**Kick-off: servo-driven claw gripper for our robot-arm kits**

Our home and classroom arms need a metal claw that beginners can fit themselves and that survives school use. We sell under our own brand. A sheet-metal shop makes the product for us under contract, with presses up to 25 t and no gear-cutting machine. Its people assemble by hand, without shimming or setting by feel. Plan for 10,000 a year.

**What it must do**
- Carry 0.2 kg, fingers down, during slow arm moves. A round object about 40 mm across must be held for as long as the user likes. A small object held at the fingertips is held for up to 8 s, followed by at least 32 s of rest.
- Open to at least 120 mm between the tips, and close until they touch.
- Grip over a depth of at least 20 mm, so that a held object doesn't tip.
- Go from fully open to closed in 0.5 s, unloaded.
- Leave the object within 5 mm of the wrist's centre line, measured in the closing direction.

**Size and mass**
- At most 115 mm from the wrist face to the fingertips, at any opening.
- At most 70 mm wide when closed, without its lead.
- At most 160 g complete.

**What it fits**
- The arm ends in a 20 mm disc horn with four M3 threads on a 14 mm circle; the screws for them come with the arm. A screw head 5.5 mm across stands in its middle. The horn's axis runs along the fingers.
- The arm supplies 6 V, up to 3 A, and a 50 Hz servo pulse. The three-pin header, at 2.54 mm pitch, is 200 mm from the wrist face.
- Users must be able to take the claw off the arm with a hand tool, without dismantling the jaws.

Use is indoors and dry, with many hands touching it.

---

## What 0.2 kg asks of the jaws

The object hangs by friction. I assume a coefficient of 0.3 on anodised metal, so the two jaws together must press with 0.2 × 9.81 / 0.3 = 6.5 N. The torque follows from where they press:

- Round object, 45 mm below the jaw axes: 6.54 × 45 + 32 = 326 N mm, without a time limit.
- Fingertips, 71 mm below: 6.54 × 71 + 32 = 496 N mm, for 8 s in 40.

The 32 N mm is pivot drag, an estimate still to be tested.

## One servo, two jaws

| Option | At the brief's limits | Verdict |
|---|---|---|
| One fixed jaw, one moving | A 71 mm jaw must swing 115° to open 120 mm; its tip ends above its own pivot | Cannot straddle the object |
| A servo for each jaw | Another 55 g takes 138 g to 193 g | Too heavy |
| Jaws on a lead screw | 60 mm each in 0.5 s at 8 mm lead is 900 rpm; a servo gives about 71 | Too slow |
| Parallel-link jaws | Eight pivots instead of two | More play and bench work |
| Two swinging jaws, geared together | One servo, two axes | Chosen |

The driven arm sits directly on the servo's horn. Its gear sector turns the idler arm the other way. The arms travel 67.8°, which puts the tips about 147 mm apart.

The servo lies behind a flat base, its length across the claw. Turned upright, its far ear would stand 37 mm above the axes. A 2 mm wrist face, 3 mm screw heads and 73 mm of jaw would then use the whole 115 mm. Lying across, it allows a wrist face 28 mm above the axes and a base 59.7 mm wide.

## Choosing the torque

A standard-size metal-geared servo stalls at 1.08 N m on 6 V. I count a third of that, 0.36 N m, as lasting. That covers the round object with a tenth to spare, but not the fingertip grip. For that grip the controller closes to 0.72 N m, about 1.7 A. A quarter of the time at this torque heats the motor like the lasting torque, since 0.72² / 4 = 0.36². The brief names only a supply and a pulse, so we must ask whether the arm can limit current; the answer isn't in yet. Without a limit, either grip can stall and overheat the servo.

A 1.96 N m servo would pinch without a time limit. But one jaw blocked at its rearmost tip already puts an estimated 154 MPa into the arm's slot at 1.08 N m. The stronger servo would raise that to about 280 MPa, which is yield for 6061-T6.

## Teeth cut by the blanking die

With no gear cutter, the teeth belong to the arms' blanks. Each sector has six teeth of an 11-tooth, module 2.5 wheel. On the driven arm the mesh runs from the second tooth to the fourth, so a neighbour always stands on either side.

If the idler jaw alone is blocked, the mesh carries 1080 / 13.9 = 78 N. At the tip of a tooth 4 mm wide and 2 mm thick, that gives 78 × 5.5 / 5.33 = 80 MPa at the root.

The axes are 27.8 mm apart, 0.3 mm over standard. That leaves 1.1° of backlash, or 0.2 to 1.9° over the fits, and the mesh needs no setting. Two 3.1 mm holes in the base place the servo. Its far screws stand in slots that take up its length scatter.

## Keeping the idler flat

The fingers stand behind their arm, so gripping tilts it. A centred pinch at stall gives 7.6 N × 14 mm = 106 N mm. A wave washer presses the arm against an 8 mm front washer with 40 N, which resists 40 × 4 = 160 N mm.

A brass bush carries the arm. The lock nut tightens on the bush's end, so it cannot clamp the arm. The bush sees about 78 + 15 = 93 N, or 93 / (5.94 × 1.7) = 9.2 MPa on the 1.7 mm of journal short of its chamfer.

## Depth without solid fingers

Four 2 mm plates with 6 mm gaps give 26 mm of depth; three would give 18. Solid fingers of the same outline would weigh about 60 g a pair, against roughly 30 g for plates and standoffs. One outline serves all eight plates, turned over for the other jaw. Two screws in the arm's slot allow 1.5 mm for lining up the tips; a jig must do that, as the shop sets nothing by feel.

## Pieces

| Piece | Material | Process | What it asks of the shape |
|---|---|---|---|
| Base plate | aluminium 6061-T6, 2 mm | stamped; edge holes drilled in a jig | flat |
| Wrist bracket | aluminium 5052-H32, 2 mm | stamped, bent; nut holes drilled afterwards | both tabs on one bend line |
| Driven arm | aluminium 6061-T6, 2 mm | stamped, pierced at two stations | rounded tooth roots and noses |
| Idler arm | aluminium 6061-T6, 2 mm | stamped; pivot reamed | as the driven arm |
| Finger plate, 8 | aluminium 6061-T6, 2 mm | stamped in a progressive die | rounded crests |
| Pivot bush | brass C360 | turned | journal and spring seat in one chucking |
| Servo standoff, 4 | aluminium 6061-T6 | sawn from hexagon bar, turned | pilot and thread in one chucking |

At 10,000 a year, dies suit the flat pieces. The base cuts the longest line: about 200 mm of outline and 171 mm of holes. Even all at once, 371 × 2 × 207 MPa = 154 kN, or 16 t. The sheet pieces are anodised for handling.

Bought parts are the servo with its lead, disc horn, brass finger standoffs, M4 stud, wave washer, washer, nuts and stainless screws.

## Lead, assembly and removal

The servo's lead is about 300 mm long. It leaves the driven side, passes behind the bracket and crosses no joint of the claw. About 40 mm brings it to wrist height.

1. Build both finger stacks on their arms, in the jig that lines up the tips.
2. Press the stud into the base and the nuts into the bracket.
3. Screw the standoffs to the servo, then the servo to the base, the pair next to the shaft first.
4. Fit bush, wave washer, idler jaw, washer and lock nut.
5. Power the servo to its closed angle, fit the horn, mesh the driven jaw and screw it down.

The user screws the bare bracket to the arm first, because the servo later covers those holes. After that, two front screws take the claw off. Replacing the servo means removing both jaws, as the idler covers the two screws in slots, which must be loosened to suit the new servo's length.

## Check against the brief

| Target | Verdict |
|---|---|
| 10,000 a year | Press load met, 16 t of 25; the hours of hand assembly must still be worked out |
| Round 0.2 kg object, no time limit | To be tested; 0.33 of 0.36 N m by calculation, a thin margin on assumed friction and heating, and it too needs the current limit |
| 0.2 kg at the tips, 8 s in 40 | Open until the arm's current limit is confirmed; 0.50 of 0.72 N m by calculation, to be tested |
| Opening 120 mm, tips touching | Met, about 147 mm; the tips are the closing stop |
| Depth 20 mm | Met, 26 mm |
| Closing in 0.5 s | Met, 67.8° at 429°/s = 0.16 s |
| Centring within 5 mm | Not shown; 2.4 mm of backlash and 0.5 of offset give 2.9, and the play of the finger screws, up to 0.2 + 0.4 × 38 / 7 = 2.4, and the servo's moulding scatter add to it. The jig must take up the screws' play; the rest is to be tested |
| Length 115 mm | Met, 101 mm at the longest point of the swing |
| Width 70 mm | Met, 59.7 mm |
| Mass 160 g | Met, 138 g by estimate: servo 55, plates 40, small parts as drawn 43 |
| Wrist horn | Met, four 3.2 mm holes on 14 mm round a 6.5 mm hole |
| Supply and header | Met, 2.5 A at stall; about 260 mm of lead beyond the wrist |
| Removal | Met, two screws |
| Surviving school use | Missed; across the plates a tip bears only about 8 N by estimate |
| Many hands touching it | Not shown; the teeth mesh uncovered at the front with up to 78 N, and need a guard that isn't in the model yet |

Trade-offs I accept, except those marked open:

- Held without a time limit, a fingertip grip carries only 0.14 kg.
- Without power the jaws go limp and drop the load.
- Nothing but the controller stops the opening. Open: a wrong pulse can overrun the 67.8°, so a fixed stop must be added.
- A stalled grip on the rearmost heel alone gives an estimated 181 MPa at the slot, 0.66 of yield. This is to be tested.
- At stall the idler leans when only the rear plates grip: 7.6 × 26 = 198 N mm, against 160. In sheet 0.1 mm under size the wave washer keeps only about 20 N, or 80 N mm, and a centred stall grip leans it too. Open: the wave washer and front washer must be resized to hold 198 N mm in such sheet.
- The middle of the jaws' depth lies 9 mm from the wrist's axis, so the tips swing when the wrist rolls.

Another weakness I don't accept: across the plates a tip bears only about 8 N by estimate, so a hand can bend it, and the claw would not survive school use. Before release the arms, fingers and pivots must be made strong enough for a hand's push at the tip; in the model below they are not yet. Still to be worked out are the push to design for, the sections of arms and fingers that bear it, and how the idler's stud and the servo's shaft take the tilting. A push of 50 N, for instance, would tilt a jaw with 50 × 71 = 3550 N mm, and the mass limit leaves 160 - 138 = 22 g for the remedy, the tooth guard and the opening stop together.

design.py (build123d, millimetres) builds the pieces and their assembly, and ends with product, the parts list, where each made piece names the folder of its shop programs. Its other words: bodies: what moves as one, the first standing still; joins: how the copies of a body hold; joints: a tree, each at 0 in the pose drawn; flexible: thin and springy; stops: copies that meet at the end of a range; couples: gears, screws, belts and cables; cables: drawn only; order: each copy with the way it comes from, and how far; show: about six seconds of the product at work; stands: false if it is held, hung or bolted down; mounted: what a wall, door or bench holds; part_of: the larger machine; carries: the load of its use; yearly: how many are made in a year; spec: the ratings, loads, sizes and flows of such a product; drives: what moves each axis; tools: tool points with their payload; tolerances: datums, sizes and fits that matter, by piece.

FILE: design.py
"""Two-finger geared servo claw: stamped aluminium plates, one standard hobby servo.

The gripper hangs from its wrist face, fingers down, gears toward the front (-y).
Plates are drawn flat: x across the jaws, y toward the wrist, z out of the base's front.
"""
import math

from build123d import *


# ---- Sheet and layout
SHEET = 2
FLAT_ALLOY, BENT_ALLOY = "aluminium 6061-T6", "aluminium 5052-H32"
M3_HOLE = 3.2
EDGE_R = 1  # on the plain corners of a blank
PIVOT_HEIGHT = 75  # of both axes above the floor
DRIVEN_X = -13.4  # servo shaft, from the wrist's centre line
ARM_GAP = 2  # between the base and the arms
ARM_ANGLE = 10.4  # each arm's slot, outward from straight down, as drawn
CLOSE, OPEN = -5.8, 62  # travel from there: tips touching, and 150 mm over the open jaws

# ---- Gear sectors: six teeth of an 11-tooth wheel, round-nosed
MODULE = 2.5
WHEEL_TEETH = 11
SECTOR_TEETH = 6
TOOTH_PITCH = 360 / WHEEL_TEETH
CENTRES = MODULE * WHEEL_TEETH + 0.3  # 1.1 degrees of backlash; 0.2 to 1.9 over the 0.28 that all fits between the axes allow
IDLER_X = DRIVEN_X + CENTRES
ROOT_R = 10.75
TOOTH_W = 4
FLANK_START = 12.75  # the flank leaves the parallel shank at the base circle
FLANK_R = 5.5
NOSE_R = 1.4
ROOT_FILLET = 0.8
DRIVEN_FIRST_TOOTH = -63.5  # from the slot's line
IDLER_FIRST_TOOTH = DRIVEN_FIRST_TOOTH - TOOTH_PITCH / 2

# ---- Arms: x along the slot, y outward; corners are (x, y, radius)
LEVER = [(0, -9.1, 0), (38.3, -3.4, 2), (37.1, 4.9, 2), (18.4, 11.5, EDGE_R), (0, 8.7, 0)]
LEVER_BLEND = 4  # into the back of the hub
DRIVEN_THROAT_R, IDLER_THROAT_R = 0.9, 1.5  # between the lever and the first tooth
LIGHTENING_AT, LIGHTENING_D = (18.3, 4), 9.4
NOTCH_AT, NOTCH_R = (23.8, -6.3), 2.5  # follows the finger's last scallop
SLOT_FROM, SLOT_TO = 25.5, 34  # a finger slides back 1.5; its heel then passes the servo's ear by 0.4
SLOT_SCREW_PITCH = 7
SHAFT_SCREW_HOLE = 7.2
HORN_PHASE = 40  # first horn screw, from the slot's line

# ---- Finger plates: origin at the stack screw nearer the arm, x toward the tip, y outward
FINGER_ANGLE = 28.5  # turned inward from the arm's slot
# The heel's upper corner lies under the arm
FINGER_BACK = [(33.1, -2.3, 0.7), (26.6, 2.7, EDGE_R), (2.3, 5.2, EDGE_R), (-14, 2, 8), (-19.7, -5, 10), (-19.7, -13, 1.8)]
FINGER_EDGE = [(-14.6, -11.4), (-9.4, -11.1), (-5.6, -7.3), (-1.4, -5.1), (3.1, -4.3), (7.7, -4.7), (11.4, -6.4), (16.2, -5.3), (28.4, -2.7)]
SCALLOPS = [(-14.9, -11.9), (-10.6, -11.4), (-5.3, -8), (-1.4, -5.7), (3.1, -4.7), (7.7, -5.2), (16.2, -5.8), (20.4, -4.9), (24.5, -4.1), (28.6, -3.3)]
SCALLOP_R = 1.7
CREST_R = 0.7
STACK_SCREW_PITCH = 20
SPARE_FINGER_HOLE = (12.5, -0.3)
OUTER_MOUNT_HOLE = (-8.8, -2.1)  # its screw stands at the slot's far end
FINGER_PLATES = 4
FINGER_GAP = 6
FINGER_PITCH = SHEET + FINGER_GAP
PINCH = (31, -2.6)  # middle of the tip's land

# ---- Base plate
EAR_IN, EAR_OUT, EAR_TOP, EAR_R = 12.6, 25.7, 25, 2
WINDOW_Y, WINDOW_R = 16, 3
DRIVEN_SIDE, IDLER_SIDE = -30.2, 29.5
DRIVEN_SHOULDER, IDLER_SHOULDER = (19.8, 11.5), (17.4, 9)  # each side widens between these heights
SIDE_END_Y, SIDE_END_R = -6.8, 2.8
NOSE_X, NOSE_Y = 7.1, -17.5
CORNER_HOLES = [(side * 19.5, 20.5) for side in (-1, 1)]
NOSE_HOLES = [(side * 4.4, -14.5) for side in (-1, 1)]
SIDE_HOLE = (-26.5, 12.3)
HORN_WINDOW_D = 21  # the horn passes through it
LOCATING_HOLE = 3.1  # for the two servo screws next to the shaft, which set the gears' centre distance
SERVO_SLOT = 0.6  # the far two stand in slots, which take up the scatter of the servo's length

# ---- Wrist bracket; the face takes a standard 25T disc horn, four M3 on a 14 mm circle
WRIST_Y = 28  # outer face
BEND_R = 2
TAB_IN, TAB_OUT = 14, 25.5
TAB_END_Y, TAB_R = 15.5, 2
CLINCH_HOLE = 4.2  # an M3 self-clinching nut in each tab
RELIEF_DEPTH, RELIEF_R = 9.3, 2  # depths count from the base's front
SHOULDER_DEPTHS = (10, 17.5)  # the slope from the tabs to the round of the face
SHOULDER_R = 4
WRIST_DEPTH = 20  # of the screw circle's centre
WRIST_HALF, WRIST_RIM = 15, 32  # half the width there, and the depth of the round's crown
WRIST_HOLE = 6.5

# ---- Standard-size hobby servo: ears on 48.5 x 10, 25-tooth spline of 5.9; z = 0 under the ears
SERVO_L, SERVO_W, SERVO_H = 40.7, 19.7, 42.9
SERVO_AXIS = 10.1  # from the near end of the case
SERVO_MID = SERVO_L / 2 - SERVO_AXIS
SERVO_EARS, SERVO_EAR_T, SERVO_EAR_HOLE = 54, 2.5, 4.4
SERVO_HOLES = [(SERVO_MID + end * 48.5 / 2, side * 10 / 2) for end in (-1, 1) for side in (-1, 1)]
SERVO_LID = 10
COLLAR_D, COLLAR_H = 13, 1.6
SPLINE_D, SPLINE_ROOT_D, SPLINE_TEETH, SPLINE_H = 5.9, 5.4, 25, 3.8
SPLINE_TOP = SERVO_LID + COLLAR_H + SPLINE_H
SERVO_FLOOR = SPLINE_TOP - SERVO_H
SHAFT_FOOT = 8  # the shaft goes on down to its gear
SHAFT_THREAD = 4.8
LEAD_Z = SERVO_FLOOR + 4
GROMMET = (1.2, 5, 3.2)
CORE_D = 1.3
STALL_NM, SECONDS_PER_60 = 1.08, 0.14  # at 6 V
LASTING_NM = round(STALL_NM / 3, 2)  # the servo is sold by its stall torque

# ---- Servo standoffs: each ear hole sits on a pilot, so that the servo cannot shift
SERVO_STANDOFF, SERVO_STANDOFF_AF = 10.5, 6
PILOT_D = SERVO_EAR_HOLE - 0.1
PILOT_L = SERVO_EAR_T - 0.1  # the screw's flange clamps the ear
LEAD_IN = 0.3
SERVO_Z = -SHEET - SERVO_STANDOFF - SERVO_EAR_T

# ---- 25T disc horn
HORN_D, HORN_T, HORN_HUB_D, HORN_H = 20, 3, 9, 5
HORN_CIRCLE = 14
HORN_WEB = ARM_GAP - SERVO_Z - SPLINE_TOP  # over the end of the spline

# ---- Idler pivot: a stud is clinched into the base, and the lock nut draws washer and bush tight on it.
# The arm turns on the bush, and a wave washer under it holds it flat against the washer.
M4 = 4
PIVOT_STUD = 14
PIVOT_WASHER = (4.3, 8, 0.8)
ARM_BORE = 6  # reamed
JOURNAL_D = ARM_BORE - 0.06
BUSH_D, BUSH_BORE = 10, 4.1
BUSH_L = ARM_GAP + SHEET
# The wave washer is of hardened strip and is ordered by its force as fitted; its mean circle lies on the bush's flange.
WAVE_BORE, WAVE_D, WAVE_T, WAVE_FREE, WAVE_RATE = 6.4, 12, 0.2, 0.55, 200
WAVE_STROKE = 0.15  # left until it lies flat: the nut cannot clamp the arm, even in sheet 0.1 over size
WAVE_HIGH = WAVE_T + WAVE_STROKE
FLANGE_H = ARM_GAP - WAVE_HIGH

# ---- Small parts
M3, M3_PITCH = 3, 0.5
HORN_SCREW, SHORT_SCREW, LONG_SCREW = 5, 6, 8
M3_NUT_H = 2.4
HEX_TURNED, HEX_CHAMFER = 1.18, 0.08  # of the width across flats: the diameter at which a hexagon's end chamfer starts, and its size
STANDOFF_AF, STUD_L, STANDOFF_THREAD = 5, 6, 4.5
PLUG_L, PLUG_W, PLUG_T, PLUG_PITCH = 14, 7.9, 2.6, 2.54  # JR servo plug

# ---- The lead: (x, height above the axes, twist of the ribbon), about 300 mm with its plug
LEAD_PATH = [(-34, 1.5, 15), (-40.3, 9, 35), (-41.3, 18.7, 45), (-36.8, 28.8, 45), (-28, 38.2, 45), (-12.9, 48.2, 35), (8, 50.9, 50), (26, 46.8, 75), (47.5, 44.4, 85),
             (76, 34, 90), (96, 0, 90), (101, -40, 90), (95, -66, 90)]
PLUG_X = 80

UP, DOWN = (Align.CENTER, Align.CENTER, Align.MIN), (Align.CENTER, Align.CENTER, Align.MAX)


def polar(radius, degrees, centre=(0, 0)):
    return centre[0] + radius * math.cos(math.radians(degrees)), centre[1] + radius * math.sin(math.radians(degrees))


MOUNT_HOLES = [OUTER_MOUNT_HOLE, polar(-SLOT_SCREW_PITCH, FINGER_ANGLE, OUTER_MOUNT_HOLE)]
STACK_HOLES = [(0, 0), (STACK_SCREW_PITCH, 0)]
HORN_HOLES = [polar(HORN_CIRCLE / 2, 90 * k) for k in range(4)]
BASE_SERVO_HOLES = [(DRIVEN_X + x, y) for x, y in SERVO_HOLES]
NEAR_EAR, FAR_EAR = BASE_SERVO_HOLES[:2], BASE_SERVO_HOLES[2:]


# ======== Shapes that several pieces use
def vertices_at(sketch, *points):
    return [sketch.vertices().sort_by_distance((x, y, 0))[0] for x, y in points]


def sharp_corners(sketch):
    """The vertices at which the outline has a kink."""
    edges = sketch.faces()[0].outer_wire().order_edges()
    return vertices_at(sketch, *[tuple(b @ 0)[:2] for a, b in zip(edges, [*edges[1:], edges[0]]) if (a % 1).get_angle(b % 0) > 1])


def rounded_polygon(corners):
    """An outline through (x, y, radius) corners."""
    with BuildSketch(mode=Mode.PRIVATE) as shape:
        with BuildLine():
            Polyline([corner[:2] for corner in corners], close=True)
        make_face()
        for x, y, radius in corners:
            if radius:
                fillet(vertices_at(shape, (x, y)), radius)
    return shape.sketch


def tooth_outline():
    """One tooth along x: a parallel shank, two flank arcs and a round nose."""
    half, foot = TOOTH_W / 2, ROOT_R / 2
    point = (FLANK_START + math.sqrt(FLANK_R**2 - (FLANK_R - half) ** 2), 0)
    with BuildSketch(mode=Mode.PRIVATE) as tooth:
        with BuildLine():
            Polyline((FLANK_START, half), (foot, half), (foot, -half), (FLANK_START, -half))
            RadiusArc((FLANK_START, -half), point, -FLANK_R)
            RadiusArc(point, (FLANK_START, half), -FLANK_R)
        make_face()
        fillet(vertices_at(tooth, point), NOSE_R)
    return tooth.sketch


def arm_outline(first_tooth, throat_r):
    """Hub, sector and lever, with the lightening hole and the finger's slot."""
    tooth, lever = tooth_outline(), rounded_polygon(LEVER)
    with BuildSketch(mode=Mode.PRIVATE) as arm:
        Circle(ROOT_R)
        Polygon((0, 0), polar(2 * ROOT_R, first_tooth), (2 * ROOT_R, 0), align=None, mode=Mode.SUBTRACT)  # the hub ends at the first tooth
        add(lever)
        fillet(vertices_at(arm, polar(ROOT_R, 60)), LEVER_BLEND)
        with PolarLocations(0, SECTOR_TEETH, first_tooth, -SECTOR_TEETH * TOOTH_PITCH):
            add(tooth)
        fillet(vertices_at(arm, polar(ROOT_R, first_tooth + TOOTH_PITCH / 2)), throat_r)
        with Locations(NOTCH_AT):
            Circle(NOTCH_R, mode=Mode.SUBTRACT)
        fillet(sharp_corners(arm), ROOT_FILLET)
        with Locations(LIGHTENING_AT):
            Circle(LIGHTENING_D / 2, mode=Mode.SUBTRACT)
        with Locations(((SLOT_FROM + SLOT_TO) / 2, 0)):
            SlotCenterToCenter(SLOT_TO - SLOT_FROM, M3_HOLE, mode=Mode.SUBTRACT)
    return arm.sketch


def spline_outline(play=0):
    with BuildSketch(mode=Mode.PRIVATE) as spline:
        Polygon(*[polar(((SPLINE_ROOT_D if k % 2 else SPLINE_D) + play) / 2, 180 * k / SPLINE_TEETH) for k in range(2 * SPLINE_TEETH)], align=None)
    return spline.sketch


def hexagon(flats, height):
    """A hexagon with turned ends, standing on z = 0."""
    with BuildPart(mode=Mode.PRIVATE) as bar:
        Cylinder(HEX_TURNED * flats / 2, height, align=UP)
        chamfer(bar.edges().filter_by(GeomType.CIRCLE), HEX_CHAMFER * flats)
        with BuildSketch():
            RegularPolygon(flats / 2, 6, major_radius=False)
        extrude(amount=height, mode=Mode.INTERSECT)
    return bar.part


# ======== Made pieces
def make_base_plate():
    outline = rounded_polygon([
        (NOSE_X, NOSE_Y, EDGE_R), (IDLER_SIDE, SIDE_END_Y, SIDE_END_R), (IDLER_SIDE, IDLER_SHOULDER[1], EDGE_R), (EAR_OUT, IDLER_SHOULDER[0], EDGE_R),
        (EAR_OUT, EAR_TOP, EAR_R), (EAR_IN, EAR_TOP, EAR_R), (EAR_IN, WINDOW_Y, WINDOW_R),
        (-EAR_IN, WINDOW_Y, WINDOW_R), (-EAR_IN, EAR_TOP, EAR_R), (-EAR_OUT, EAR_TOP, EAR_R),
        (-EAR_OUT, DRIVEN_SHOULDER[0], EDGE_R), (DRIVEN_SIDE, DRIVEN_SHOULDER[1], EDGE_R), (DRIVEN_SIDE, SIDE_END_Y, SIDE_END_R), (-NOSE_X, NOSE_Y, EDGE_R)])
    with BuildPart() as base:
        extrude(outline, SHEET, dir=(0, 0, 1))
        with Locations((DRIVEN_X, 0)):
            Hole(HORN_WINDOW_D / 2)
        with Locations((IDLER_X, 0)):
            Hole(M4 / 2)
        with Locations(*NEAR_EAR):
            Hole(LOCATING_HOLE / 2)
        with Locations(*CORNER_HOLES, *NOSE_HOLES, SIDE_HOLE):
            Hole(M3_HOLE / 2)
        with BuildSketch():
            with Locations(*FAR_EAR):
                SlotCenterToCenter(SERVO_SLOT, M3_HOLE)
        extrude(amount=SHEET, mode=Mode.SUBTRACT)
    return base.part


def wrist_face_outline():
    """The flat of the wrist face below its bends; y is the depth behind the base's front."""
    top = 2 * SHEET + BEND_R
    half = [(TAB_IN, RELIEF_DEPTH, RELIEF_R), (TAB_IN, top, 0), (TAB_OUT, top, 0), (TAB_OUT, SHOULDER_DEPTHS[0], SHOULDER_R),
            (WRIST_HALF, SHOULDER_DEPTHS[1], SHOULDER_R), (WRIST_HALF, WRIST_DEPTH, 0)]
    shoulders = rounded_polygon(half + [(-x, y, radius) for x, y, radius in reversed(half)])
    left, right = (-WRIST_HALF, WRIST_DEPTH), (WRIST_HALF, WRIST_DEPTH)
    with BuildSketch(mode=Mode.PRIVATE) as face:
        with BuildLine():
            ThreePointArc(right, (0, WRIST_RIM), left)
            Line(left, right)
        make_face()
        add(shoulders)
        fillet(vertices_at(face, left, right), EDGE_R)
        with Locations((0, WRIST_DEPTH)):
            Circle(WRIST_HOLE / 2, mode=Mode.SUBTRACT)
            with Locations(*HORN_HOLES):
                Circle(M3_HOLE / 2, mode=Mode.SUBTRACT)
    return face.sketch


def make_wrist_bracket():
    """Drawn where it lies behind the base's front face."""
    bend_y, bend_z = WRIST_Y - SHEET - BEND_R, -2 * SHEET - BEND_R
    face = Plane((0, WRIST_Y - SHEET, 0), x_dir=(1, 0, 0), z_dir=(0, 1, 0)) * wrist_face_outline()
    with BuildPart() as bracket:
        extrude(face, SHEET, dir=(0, 1, 0))
        with BuildSketch(Plane.YZ.offset(TAB_IN), Plane.YZ.offset(-TAB_OUT)):  # the two tabs, each with its bend
            with Locations((bend_y, bend_z)):
                Circle(BEND_R + SHEET)
                Circle(BEND_R, mode=Mode.SUBTRACT)
                Rectangle(BEND_R + SHEET, BEND_R + SHEET, align=Align.MIN, mode=Mode.INTERSECT)
            with Locations((TAB_END_Y, -2 * SHEET)):
                Rectangle(bend_y - TAB_END_Y, SHEET, align=Align.MIN)
        extrude(amount=TAB_OUT - TAB_IN)
        fillet(bracket.edges().filter_by(Axis.Z).group_by(Axis.Y)[0], TAB_R)
        with Locations(*[(x, y, -SHEET) for x, y in CORNER_HOLES]):
            Hole(CLINCH_HOLE / 2, SHEET)
    return bracket.part


def make_driven_arm():
    outline = arm_outline(DRIVEN_FIRST_TOOTH, DRIVEN_THROAT_R)
    with BuildPart() as arm:
        extrude(outline, SHEET, dir=(0, 0, 1))
        Hole(SHAFT_SCREW_HOLE / 2)
        with PolarLocations(HORN_CIRCLE / 2, len(HORN_HOLES), HORN_PHASE):
            Hole(M3_HOLE / 2)
    return arm.part


def make_idler_arm():
    outline = arm_outline(IDLER_FIRST_TOOTH, IDLER_THROAT_R)
    with BuildPart() as arm:
        extrude(outline, SHEET, dir=(0, 0, 1))
        Hole(ARM_BORE / 2)
    return arm.part


def make_finger_plate():
    blank = rounded_polygon(FINGER_BACK + [(x, y, 0) for x, y in FINGER_EDGE])
    with BuildPart() as finger:
        with BuildSketch() as outline:
            add(blank)
            with Locations(*SCALLOPS):
                Circle(SCALLOP_R, mode=Mode.SUBTRACT)
            fillet(sharp_corners(outline), CREST_R)
        extrude(amount=SHEET, dir=(0, 0, 1))
        with Locations(*STACK_HOLES, *MOUNT_HOLES, SPARE_FINGER_HOLE):
            Hole(M3_HOLE / 2)
    return finger.part


def make_pivot_bush():
    """Its flange seats the wave washer, and the end of its journal stops the lock nut"""
    with BuildPart() as bush:
        Cylinder(BUSH_D / 2, FLANGE_H, align=UP)
        Cylinder(JOURNAL_D / 2, BUSH_L, align=UP)
        chamfer(bush.edges().group_by(Axis.Z)[-1], LEAD_IN)
        Hole(BUSH_BORE / 2)
        chamfer(bush.edges().group_by(Axis.Z)[0].sort_by(SortBy.RADIUS)[0], LEAD_IN)
    return bush.part


def make_servo_standoff():
    """Hexagon bar, tapped M3 right through; z = 0 stands on the base, and the pilot enters the servo's ear"""
    with BuildPart() as standoff:
        add(hexagon(SERVO_STANDOFF_AF, SERVO_STANDOFF))
        Cylinder(PILOT_D / 2, SERVO_STANDOFF + PILOT_L, align=UP)
        chamfer(standoff.edges().group_by(Axis.Z)[-1], LEAD_IN)
        Hole(M3 / 2)
    return standoff.part


# ======== Bought pieces
def make_servo_case():
    with BuildPart() as case:
        with BuildSketch(Plane.XY.offset(SERVO_FLOOR)):
            with Locations((SERVO_MID, 0)):
                RectangleRounded(SERVO_L, SERVO_W, 1.5)
        extrude(amount=SERVO_LID - SERVO_FLOOR)
        chamfer(case.edges().group_by(Axis.Z)[0] + case.edges().group_by(Axis.Z)[-1], 0.6)
        with BuildSketch(Plane.XY.offset(-1.5), Plane.XY.offset(SERVO_FLOOR + 6.5)):  # seams
            with Locations((SERVO_MID, 0)):
                Rectangle(SERVO_L + 1, SERVO_W + 1)
                RectangleRounded(SERVO_L - 0.5, SERVO_W - 0.5, 1.3, mode=Mode.SUBTRACT)
        extrude(amount=0.3, mode=Mode.SUBTRACT)
        with BuildSketch():  # ears, their holes open to the ends
            with Locations((SERVO_MID, 0)):
                RectangleRounded(SERVO_EARS, SERVO_W - 1, 2)
            with Locations(*SERVO_HOLES):
                Circle(SERVO_EAR_HOLE / 2, mode=Mode.SUBTRACT)
            with Locations(*[(x + math.copysign(2, x), y) for x, y in SERVO_HOLES]):
                Rectangle(4, 2.4, mode=Mode.SUBTRACT)
        extrude(amount=SERVO_EAR_T)
        with BuildSketch(Plane.XZ):  # a rib on each ear
            Polygon(*[(SERVO_MID + x, z) for x, z in ((-SERVO_EARS / 2, SERVO_EAR_T), (SERVO_EARS / 2, SERVO_EAR_T), (SERVO_L / 2, SERVO_EAR_T + 2), (-SERVO_L / 2, SERVO_EAR_T + 2))], align=None)
        extrude(amount=0.75, both=True)
        with Locations((0, 0, SERVO_LID)):  # collar over the output bearing, and the cover of the gear pin
            Cylinder(COLLAR_D / 2, COLLAR_H, align=UP)
            with Locations((8, 0)):
                Cylinder(5, COLLAR_H, align=UP)
        with Locations((0, 0, SHAFT_FOOT)):
            Cylinder(SPLINE_D / 2 + 0.05, SPLINE_TOP, align=UP, mode=Mode.SUBTRACT)
        with Locations((SERVO_MID, 0, SERVO_FLOOR)):  # four case screws, sunk in the floor
            with GridLocations(SERVO_L - 6, SERVO_W - 6, 2, 2):
                Cylinder(2, 2, align=UP, mode=Mode.SUBTRACT)
                with Locations((0, 0, 0.6)):
                    Cylinder(1.7, 1.4, align=UP)
                    Box(2.2, 0.5, 0.8, align=UP, mode=Mode.SUBTRACT)
                    Box(0.5, 2.2, 0.8, align=UP, mode=Mode.SUBTRACT)
        with Locations((-SERVO_AXIS - GROMMET[0] / 2, 0, LEAD_Z)):
            Box(*GROMMET)
    return case.part


def make_servo_output():
    """The splined end of the servo's last gear"""
    spline = Pos(0, 0, SPLINE_TOP - SPLINE_H) * spline_outline()
    with BuildPart() as output:
        with Locations((0, 0, SHAFT_FOOT)):
            Cylinder(SPLINE_D / 2, SPLINE_TOP - SPLINE_H - SHAFT_FOOT, align=UP)
        extrude(spline, SPLINE_H)
        with Locations((0, 0, SPLINE_TOP)):  # lead-in for the horn
            Cone(SPLINE_TOP + SPLINE_ROOT_D / 2 - 0.1, SPLINE_ROOT_D / 2 - 0.1, SPLINE_TOP, align=DOWN, mode=Mode.INTERSECT)
        with Locations((0, 0, SPLINE_TOP)):
            Hole(M3 / 2, SHAFT_THREAD)
    return output.part


def make_servo_horn():
    """z = 0 is the face that carries the arm."""
    socket = Pos(0, 0, -HORN_H) * spline_outline(play=0.02)
    with BuildPart() as horn:
        Cylinder(HORN_D / 2, HORN_T, align=DOWN)
        Cylinder(HORN_HUB_D / 2, HORN_H, align=DOWN)
        chamfer(horn.edges().filter_by(GeomType.CIRCLE).group_by(SortBy.RADIUS)[-1], 0.3)
        extrude(socket, HORN_H - HORN_WEB, mode=Mode.SUBTRACT)
        Hole(M3_HOLE / 2)
        with Locations(*HORN_HOLES):
            Hole(M3 / 2)
    return horn.part


def make_servo_plug():
    """Lies along x, its three sockets at x = 0 and the lead at the far end"""
    with BuildPart() as plug:
        Box(PLUG_L, PLUG_W, PLUG_T, align=(Align.MIN, Align.CENTER, Align.MIN))
        chamfer(plug.edges().filter_by(Axis.X).group_by(Axis.Z)[-1], 0.7)  # the key
        with Locations(*[(0, k * PLUG_PITCH, PLUG_T / 2) for k in (-1, 0, 1)]):
            Box(12, 0.9, 0.9, mode=Mode.SUBTRACT)
            with Locations((8, 0, -PLUG_T / 2)):  # windows of the contacts' latches
                Box(3, 1.5, 0.8, mode=Mode.SUBTRACT)
    return plug.part


def make_cap_screw(length):
    """ISO 4762, M3."""
    with BuildPart() as screw:
        Cylinder(5.5 / 2, 3, align=UP)
        fillet(screw.edges().group_by(Axis.Z)[-1], 0.35)
        Cylinder(M3 / 2, length, align=DOWN)
        chamfer(screw.edges().group_by(Axis.Z)[0], 0.35)
        with BuildSketch(Plane.XY.offset(3)):
            RegularPolygon(2.5 / 2, 6, major_radius=False)
        extrude(amount=-1.65, mode=Mode.SUBTRACT)
        with Locations((0, 0, 1.35)):
            Cone(0, 1.2, 0.6, align=DOWN, mode=Mode.SUBTRACT)
    return screw.part


def make_low_head_screw():
    """M3 with a wafer head 5.6 x 1 and a cross recess."""
    with BuildPart() as screw:
        Cylinder(5.6 / 2, 1, align=UP)
        fillet(screw.edges().group_by(Axis.Z)[-1], 0.25)
        Cylinder(M3 / 2, LONG_SCREW, align=DOWN)
        chamfer(screw.edges().group_by(Axis.Z)[0], 0.35)
        with BuildSketch(Plane.XZ, Plane.YZ):
            Polygon((-1.7, 1), (-0.4, -0.7), (0.4, -0.7), (1.7, 1), align=None)
        extrude(amount=0.45, both=True, mode=Mode.SUBTRACT)
        with Locations((0, 0, 1)):
            Cone(0.3, 1.1, 1.7, align=DOWN, mode=Mode.SUBTRACT)
    return screw.part


def make_ear_screw():
    """ISO 7380-2, M3: a button head with a flange, which spreads the load on the plastic ear."""
    with BuildPart() as screw:
        with BuildSketch(Plane.XZ):
            with BuildLine():
                Polyline((1.3, 1.65), (0, 1.65), (0, 0), (3.45, 0), (3.45, 0.6), (2.6, 0.7))
                RadiusArc((2.6, 0.7), (1.3, 1.65), -3.7)
            make_face()
        revolve(axis=Axis.Z)
        Cylinder(M3 / 2, SHORT_SCREW, align=DOWN)
        chamfer(screw.edges().group_by(Axis.Z)[0], 0.35)
        with BuildSketch(Plane.XY.offset(1.65)):
            RegularPolygon(2 / 2, 6, major_radius=False)
        extrude(amount=-1.1, mode=Mode.SUBTRACT)
    return screw.part


def make_pivot_stud():
    """Self-clinching, M4; z = 0 is the back of the base. Its head lies sunk flush in the sheet and is left out"""
    with BuildPart() as stud:
        Cylinder(M4 / 2, PIVOT_STUD, align=UP)
        chamfer(stud.edges().group_by(Axis.Z)[-1], 0.45)
        with Locations((0, 0, PIVOT_STUD + 3)):  # the cupped end of a rolled thread
            Sphere(3.25, mode=Mode.SUBTRACT)
    return stud.part


def make_clinch_nut():
    """Self-clinching, M3; the body stands on z = 0, and the shank points into the sheet."""
    with BuildPart() as nut:
        Cylinder(6.3 / 2, 1.5, align=UP)
        Cylinder(CLINCH_HOLE / 2, 0.9, align=DOWN)
        Hole(M3 / 2)
    return nut.part


def make_nut():
    """ISO 4032, M3."""
    with BuildPart() as nut:
        add(hexagon(5.5, M3_NUT_H))
        Hole(M3 / 2)
    return nut.part


def make_lock_nut():
    """ISO 10511, M4."""
    with BuildPart() as nut:
        add(hexagon(7, 3.2))
        Cylinder(6.6 / 2, 5, align=UP)
        fillet(nut.edges().group_by(Axis.Z)[-1], 0.6)
        with Locations((0, 0, 5)):
            CounterBoreHole(2, 2.4, 0.4)  # the crown is rolled over the nylon ring
    return nut.part


def make_washer(bore, outside, thickness):
    with BuildPart() as washer:
        Cylinder(outside / 2, thickness, align=UP)
        Hole(bore / 2)
    return washer.part


def make_wave_washer():
    """Three waves, drawn at the fitted height; the lower crests lie on z = 0."""
    rise = WAVE_STROKE / 2
    rims = [Edge.make_spline([(*polar(d / 2, angle), rise + polar(rise, 3 * angle)[0]) for angle in range(0, 360, 10)], periodic=True) for d in (WAVE_BORE, WAVE_D)]
    with BuildPart() as washer:
        extrude(Face.make_surface_from_curves(*rims), WAVE_T, dir=(0, 0, 1))
    return washer.part


def make_finger_standoff():
    """Male-female; the stud points to -z."""
    with BuildPart() as standoff:
        add(hexagon(STANDOFF_AF, FINGER_GAP))
        Cylinder(M3 / 2, STUD_L, align=DOWN)
        chamfer(standoff.edges().group_by(Axis.Z)[0], 0.3)
        with Locations((0, 0, FINGER_GAP)):
            Hole(M3 / 2, STANDOFF_THREAD)
    return standoff.part


# ======== Places
FRONT = Pos(0, 0, PIVOT_HEIGHT) * Rot(90, 0, 0)  # the base's front face
FLIP = Rot(180, 0, 0)
SERVO = FRONT * Pos(DRIVEN_X, 0, SERVO_Z)
PIVOT = FRONT * Pos(IDLER_X, 0, 0)
DRIVEN, IDLER = -1, 1  # the two sides; the driven side's plates lie turned over
JAW = {DRIVEN: FRONT * Pos(DRIVEN_X, 0, ARM_GAP) * Rot(0, 0, -90 - ARM_ANGLE), IDLER: PIVOT * Pos(0, 0, ARM_GAP) * Rot(0, 0, -90 + ARM_ANGLE)}  # under each arm
HORN = JAW[DRIVEN] * Rot(0, 0, -HORN_PHASE)
SIDES = (DRIVEN, IDLER)


def face_up(side):
    return Pos(0, 0, SHEET) * FLIP if side == DRIVEN else Pos()


def on_finger(side, point, z):
    """A place on a finger plate's outline, z above the arm's underside."""
    x, y = point[0] - OUTER_MOUNT_HOLE[0], point[1] - OUTER_MOUNT_HOLE[1]
    return JAW[side] * Pos(SLOT_TO, 0, z) * Rot(0, 0, -side * FINGER_ANGLE) * Pos(x, side * y)


def spot(place):
    return [round(v, 2) for v in place.position]


def lead_core(k):
    """One core of the flat lead, k = -1, 0 or 1 across the ribbon, from the servo's grommet to the plug."""
    x0, y, z0 = spot(SERVO * Pos(-SERVO_AXIS - GROMMET[0], 0, LEAD_Z))
    line = [Vector(x0, y, z0), *[Vector(x, y, z0 + height) for x, height, _ in LEAD_PATH], Vector(PLUG_X, y, PLUG_T / 2)]
    way = [["frame", [x0, y, z0 - k * CORE_D], [-1, 0, 0]]]
    for before, here, after, (_, _, twist) in zip(line, line[1:], line[2:], LEAD_PATH):
        along = ((here - before).normalized() + (after - here).normalized()).normalized()
        flat, deep = polar(k * CORE_D, twist)
        way.append(["frame", spot(Pos(here + Vector(-along.Z * flat, deep, along.X * flat))), spot(Pos(along))])
    return way + [["frame", [PLUG_X, y + k * PLUG_PITCH, PLUG_T / 2], [-1, 0, 0]]]

if __name__ == "__main__":
    finger, finger_standoff, servo_standoff = make_finger_plate(), make_finger_standoff(), make_servo_standoff()
    horn_screw, short_screw, long_screw = make_cap_screw(HORN_SCREW), make_cap_screw(SHORT_SCREW), make_cap_screw(LONG_SCREW)
    low_head_screw, ear_screw, nut, clinch_nut = make_low_head_screw(), make_ear_screw(), make_nut(), make_clinch_nut()
    layers = [-SHEET - k * FINGER_PITCH for k in range(FINGER_PLATES)]  # the back of each finger plate
    assembly = Compound(children=[
        FRONT * Pos(0, 0, -SHEET) * make_base_plate(),  # Base plate-1
        FRONT * make_wrist_bracket(),  # Wrist bracket-1
        *[FRONT * Pos(at) * long_screw for at in CORNER_HOLES],  # Corner screw, thread lock
        *[FRONT * Pos(*at, -2 * SHEET) * FLIP * clinch_nut for at in CORNER_HOLES],  # Corner nut
        SERVO * make_servo_case(),  # Servo case-1
        *[FRONT * Pos(*at, -SHEET) * Rot(0, 0, 30) * FLIP * servo_standoff for at in BASE_SERVO_HOLES],  # Servo standoff
        *[FRONT * Pos(at) * Rot(0, 0, 10) * low_head_screw for at in BASE_SERVO_HOLES],  # Low head screw, thread lock
        *[SERVO * Pos(at) * FLIP * ear_screw for at in SERVO_HOLES],  # Ear screw, thread lock
        Pos(PLUG_X - PLUG_L, -SERVO_Z - LEAD_Z, 0) * make_servo_plug(),  # Servo plug-1
        PIVOT * Pos(0, 0, -SHEET) * make_pivot_stud(),  # Pivot stud-1
        PIVOT * make_pivot_bush(),  # Pivot bush-1
        PIVOT * Pos(0, 0, FLANGE_H) * make_wave_washer(),  # Wave washer-1
        PIVOT * Pos(0, 0, BUSH_L) * make_washer(*PIVOT_WASHER),  # Pivot washer-1
        PIVOT * Pos(0, 0, BUSH_L + PIVOT_WASHER[2]) * make_lock_nut(),  # Pivot lock nut-1
        HORN * Pos(0, 0, SERVO_Z - ARM_GAP) * make_servo_output(),  # Servo output-1
        HORN * make_servo_horn(),  # Servo horn-1
        HORN * horn_screw,  # Shaft screw, thread lock-1
        JAW[DRIVEN] * face_up(DRIVEN) * make_driven_arm(),  # Driven arm-1
        *[HORN * Pos(*at, SHEET) * horn_screw for at in HORN_HOLES],  # Horn screw, thread lock
        JAW[IDLER] * make_idler_arm(),  # Idler arm-1
        *[on_finger(side, (0, 0), z) * face_up(side) * finger for side in SIDES for z in layers],  # Finger plate
        *[on_finger(side, at, SHEET) * long_screw for side in SIDES for at in MOUNT_HOLES],  # Slot screw, thread lock
        *[on_finger(side, at, -SHEET) * Rot(0, 0, side * FINGER_ANGLE + 30) * FLIP * nut for side in SIDES for at in MOUNT_HOLES],  # Slot nut
        *[on_finger(side, at, 0) * short_screw for side in SIDES for at in STACK_HOLES],  # Stack screw, thread lock
        *[on_finger(side, at, z - FINGER_GAP) * finger_standoff for side in SIDES for z in layers[:-1] for at in STACK_HOLES],  # Finger standoff, thread lock
        *[on_finger(side, at, layers[-1]) * FLIP * nut for side in SIDES for at in STACK_HOLES],  # Stack nut
    ])


# ======== The product
# Every M3 thread goes in with medium thread lock, at 0.6 N m (in standoffs 0.5, at the servo's ears 0.2); the M4 lock nut takes 1 N m.
# On the two corner screws the lock is a dry nylon patch, since the user takes them out to mount the gripper.
def named(piece):
    return f"{piece}, thread lock" if piece.endswith(("screw", "Finger standoff")) else piece


def copies(piece, count=1, first=1):
    return [f"{named(piece)}-{k}" for k in range(first, first + count)]


def of_jaw(side, name, count):
    """That side's copies of a piece which each jaw has count of."""
    return copies(name, count, 1 + count * SIDES.index(side))


def finger_stack(side):
    counts = {"Finger plate": FINGER_PLATES, "Finger standoff": 2 * (FINGER_PLATES - 1), "Slot screw": 2, "Slot nut": 2, "Stack screw": 2, "Stack nut": 2}
    return [copy for name, count in counts.items() for copy in of_jaw(side, name, count)]


def from_front(names, travel=15):
    return {"put": names, "from": [0, -1, 0], "travel": travel}


def from_behind(names, travel=15):
    return {"put": names, "from": [0, 1, 0], "travel": travel}


def jaw_steps(side, arm):
    plates, standoffs = of_jaw(side, "Finger plate", FINGER_PLATES), of_jaw(side, "Finger standoff", 2 * (FINGER_PLATES - 1))
    steps = [{"put": [arm]}, from_behind(plates[:1]), from_front(of_jaw(side, "Slot screw", 2)), from_behind(of_jaw(side, "Slot nut", 2)), from_front(of_jaw(side, "Stack screw", 2))]
    for k, plate in enumerate(plates[1:]):
        steps += [from_behind(standoffs[2 * k:2 * k + 2]), from_behind([plate])]
    return steps + [from_behind(of_jaw(side, "Stack nut", 2))]


def thread(male, start, end, at=(0, 0)):
    return {"male": male, "d": M3, "pitch": M3_PITCH, "from": [*at, start], "to": [*at, end]}


def plate(folder, alloy):
    return {"folder": folder, "material": alloy, "finish": "matt silver anodised aluminium"}


def stainless(name):
    return {"bought": name, "material": "stainless steel 304", "finish": "stainless steel"}


SERVO_UNIT = "hobby servo standard 55 g, metal gears, potentiometer feedback, 180 deg, 6 V, 1.08 N m, 2.5 A stalled"
TIP, REAR_TIP = (spot(on_finger(DRIVEN, PINCH, -SHEET / 2 - k * FINGER_PITCH)) for k in (0, FINGER_PLATES - 1))
BLOCKED_NEWTONS = round(1000 * STALL_NM / (PIVOT_HEIGHT - TIP[2]), 1)  # at a tip, with only that jaw held at stall
# Cradled in the hollow, fingers down, the payload takes 0.33 N m by friction alone: the servo holds that for any time.
# Pinched at the tips it takes 0.5 N m, over lasting and under stall, so that grip is for picking and placing: the host closes
# until the rail carries 1.7 A (0.72 N m, nearly 1.5 times the need), for 10 s at most and a quarter of the time, which heats like the lasting torque.
PAYLOAD_KG = 0.2
HOLLOW_LEVER, GRIP_FRICTION, PIVOT_DRAG = 45, 0.3, 32  # mm from the axis; on the bare serrations; N mm
CRADLE_NMM = round(9.81 * PAYLOAD_KG / GRIP_FRICTION * HOLLOW_LEVER + PIVOT_DRAG)  # for both jaws together

product = {
    "name": "Two-finger geared servo claw gripper",
    "yearly": 10000,
    "pieces": {
        "Base plate": plate("base_plate", FLAT_ALLOY),
        "Wrist bracket": plate("wrist_bracket", BENT_ALLOY),
        "Driven arm": plate("driven_arm", FLAT_ALLOY),
        "Idler arm": plate("idler_arm", FLAT_ALLOY),
        "Finger plate": plate("finger_plate", FLAT_ALLOY),
        "Pivot bush": {"folder": "pivot_bush", "material": "brass C360", "finish": "brass"},
        "Servo standoff": {"folder": "servo_standoff", "material": FLAT_ALLOY, "finish": "aluminium", "threads": [thread(False, 0, SERVO_STANDOFF + PILOT_L)]},
        "Servo case": {"bought": SERVO_UNIT, "material": "pa6, glass-filled", "finish": "black plastic", "grams": 53.8},
        "Servo output": {"bought": SERVO_UNIT, "material": "brass", "finish": "brass", "grams": 1.2, "threads": [thread(False, SPLINE_TOP, SPLINE_TOP - SHAFT_THREAD)]},
        "Servo horn": {"bought": "servo disc horn 25T spline, 20 x 3 mm, four M3 on 14 mm, aluminium", "material": "aluminium 6061-T6", "finish": "matt silver anodised aluminium", "grams": 2.4,
                       "threads": [thread(False, 0, -HORN_T, at) for at in HORN_HOLES]},
        "Servo plug": {"bought": "JR servo plug, 3 pins at 2.54 mm, 3 A, on the servo's lead", "material": "PA6", "finish": "black plastic", "grams": 0.4},
        named("Finger standoff"): {"bought": "male-female hexagon standoff M3 x 6 + 6, 5 across flats, brass", "material": "brass", "finish": "brass", "grams": 1.1,
                                   "threads": [thread(True, 0, -STUD_L), thread(False, FINGER_GAP, FINGER_GAP - STANDOFF_THREAD)]},
        named("Low head screw"): {**stainless(f"wafer head screw M3x{LONG_SCREW}, cross recess, head 5.6 x 1"), "grams": 0.55, "threads": [thread(True, 0, -LONG_SCREW)]},
        named("Ear screw"): {**stainless(f"flanged button head screw M3x{SHORT_SCREW}, hexagon socket, flange 6.9, ISO 7380-2"), "grams": 0.55, "threads": [thread(True, 0, -SHORT_SCREW)]},
        **{named(name): stainless(f"ISO4762 M3x{HORN_SCREW}") for name in ("Shaft screw", "Horn screw")},
        named("Stack screw"): stainless(f"ISO4762 M3x{SHORT_SCREW}"),
        **{named(name): stainless(f"ISO4762 M3x{LONG_SCREW}") for name in ("Corner screw", "Slot screw")},
        **{name: stainless("ISO4032 M3") for name in ("Slot nut", "Stack nut")},
        "Corner nut": stainless("CLINCH M3"),
        "Pivot stud": stainless(f"STUD M4x{PIVOT_STUD}"),
        "Wave washer": {"bought": f"wave spring washer {WAVE_BORE} x {WAVE_D} x {WAVE_T}, {WAVE_FREE} high unloaded, {round(WAVE_RATE * (WAVE_FREE - WAVE_HIGH))} N, hardened to 49 HRC, phosphated and oiled",
                        "material": "spring steel", "finish": "blackened steel", "grams": 0.13, "flexible": True},
        "Pivot washer": {**stainless("small plain washer 4.3 x 8 x 0.8, JIS B 1256"), "grams": 0.22},
        "Pivot lock nut": stainless("ISO10511 M4"),
    },
    "bodies": {
        "frame": ["Base plate-1"],
        "driven jaw": ["Driven arm-1", "Servo output-1", "Servo horn-1", *copies("Shaft screw"), *copies("Horn screw", 4), *finger_stack(DRIVEN)],
        "idler jaw": ["Idler arm-1", *finger_stack(IDLER)],
    },
    "joins": [["Pivot stud-1", "Base plate-1", "press"], *[[nut, "Wrist bracket-1", "press"] for nut in copies("Corner nut", 2)]],  # clinched after anodising
    "joints": [
        {"name": "grip", "type": "hinge", "on": "frame", "moves": "driven jaw", "at": spot(JAW[DRIVEN]), "axis": [0, 1, 0], "range": [CLOSE, OPEN]},
        {"name": "idler", "type": "hinge", "on": "frame", "moves": "idler jaw", "at": spot(JAW[IDLER]), "axis": [0, 1, 0], "range": [-OPEN, -CLOSE]},
    ],
    "couples": [{"follows": "idler", "drive": "grip", "ratio": -1, "between": ["Idler arm-1", "Driven arm-1"]}],
    "stops": [{"joint": "grip", "at": CLOSE, "between": [of_jaw(side, "Finger plate", FINGER_PLATES)[0] for side in SIDES]}],
    "drives": [{"joint": "grip", "by": ["Servo case-1", "Servo output-1"], "rated": LASTING_NM, "peak": STALL_NM, "speed": round(60 / SECONDS_PER_60), "brake": False}],
    "tools": [{"on": "Finger plate-1", "at": TIP, "payload_kg": PAYLOAD_KG}],
    # Across their faces the jaws bear about 8 N at a tip: enough for the payload, not for a hand that leans on them.
    "carries": [{"on": copies("Finger plate", 2 * FINGER_PLATES), "newtons": round(9.81 * PAYLOAD_KG)}],
    # One rail: 6 V from the host's servo supply, 0.5 A running and 2.5 A stalled; red is plus, brown is ground.
    # Orange carries the host's 50 Hz pulse to the servo's own board, which drives the motor and reads the potentiometer.
    # There is no brake, switch or stop circuit: the host stops the gripper by cutting the rail.
    "cables": [{"d": CORE_D, "finish": finish, "through": lead_core(k)} for k, finish in ((1, "#3a2420 plastic"), (0, "#c8303a plastic"), (-1, "#d9822b plastic"))],
    "order": [
        {"put": ["Base plate-1"]},
        from_behind(["Pivot stud-1"], 20),
        {"group": "servo", "steps": [{"put": ["Servo case-1", "Servo output-1"]}, from_front(copies("Servo standoff", 4), 20), from_behind(copies("Ear screw", 4), 40)]},
        from_behind(["@servo"], 20),
        from_front(copies("Low head screw", 4)),  # the pair next to the shaft first; the mesh needs no setting
        from_front(["Pivot bush-1"]),
        from_front(["Wave washer-1"]),
        {"group": "idler jaw", "steps": jaw_steps(IDLER, "Idler arm-1")},
        from_front(["@idler jaw"], 45),  # journal, both faces of the hub and the teeth take a smear of grease
        from_front(["Pivot washer-1"]),
        from_front(["Pivot lock nut-1"]),  # tightened on the end of the bush
        from_front(["Servo horn-1"]),
        from_front(copies("Shaft screw")),
        {"group": "driven jaw", "steps": jaw_steps(DRIVEN, "Driven arm-1")},
        from_front(["@driven jaw"], 45),
        from_front(copies("Horn screw", 4)),
        # On a robot the bare bracket is screwed to the wrist horn first, while a straight driver reaches its five holes.
        # The claw then goes on and off by the two corner screws alone, from the front; their nuts stay in the bracket.
        {"group": "bracket", "steps": [{"put": ["Wrist bracket-1"]}, from_behind(copies("Corner nut", 2), 35)]},
        from_behind(["@bracket"], 45),
        from_front(copies("Corner screw", 2)),
        {"put": ["Servo plug-1"], "from": [0, 0, 1], "travel": 10},  # it comes with the servo, on its lead
    ],
    "show": [
        {"move": {"grip": OPEN}, "seconds": 1.4},
        {"move": {"grip": CLOSE}, "seconds": 1.6},
        {"move": {"grip": 30}, "seconds": 1.1},
        {"move": {"grip": 8}, "seconds": 1},
        {"move": {"grip": 0}, "seconds": 0.9},
    ],
    # The journal's length sets the wave washer's force, and the two locating holes the gears' centre distance.
    "tolerances": {
        "Pivot bush": {"datums": [[BUSH_D / 2 - 1, 0, FLANGE_H], [JOURNAL_D / 2, 0, ARM_GAP + SHEET / 2]], "features": [{"at": [0, (BUSH_BORE + LEAD_IN) / 2, BUSH_L], "place": 0.02}]},
        "Base plate": {"datums": [[0, 0, SHEET], [IDLER_X, 0, SHEET / 2], [DRIVEN_X, 0, SHEET / 2]],
                       "features": [{"at": [*at, SHEET / 2], "d": LOCATING_HOLE, "size": "H11", "position": 0.1} for at in NEAR_EAR]},
    },
    "stands": False,
    "mounted": ["Wrist bracket-1"],
    "part_of": "robot arm",
    "spec": {"grams": 125, "volts": 6, "mates": [["Wrist bracket-1", f"PCD {HORN_CIRCLE}"]],
             "loads": [{"joint": "grip", "newton_metres": STALL_NM}, {"on": f"Finger plate-{FINGER_PLATES}", "newtons": BLOCKED_NEWTONS, "way": [-1, 0, 0], "at": REAR_TIP}],
             "work": [{"drive": "grip", "by": "motor", "out": "idler", "travel": OPEN - CLOSE, "newtons": CRADLE_NMM, "rated": 1000 * LASTING_NM}]},
}
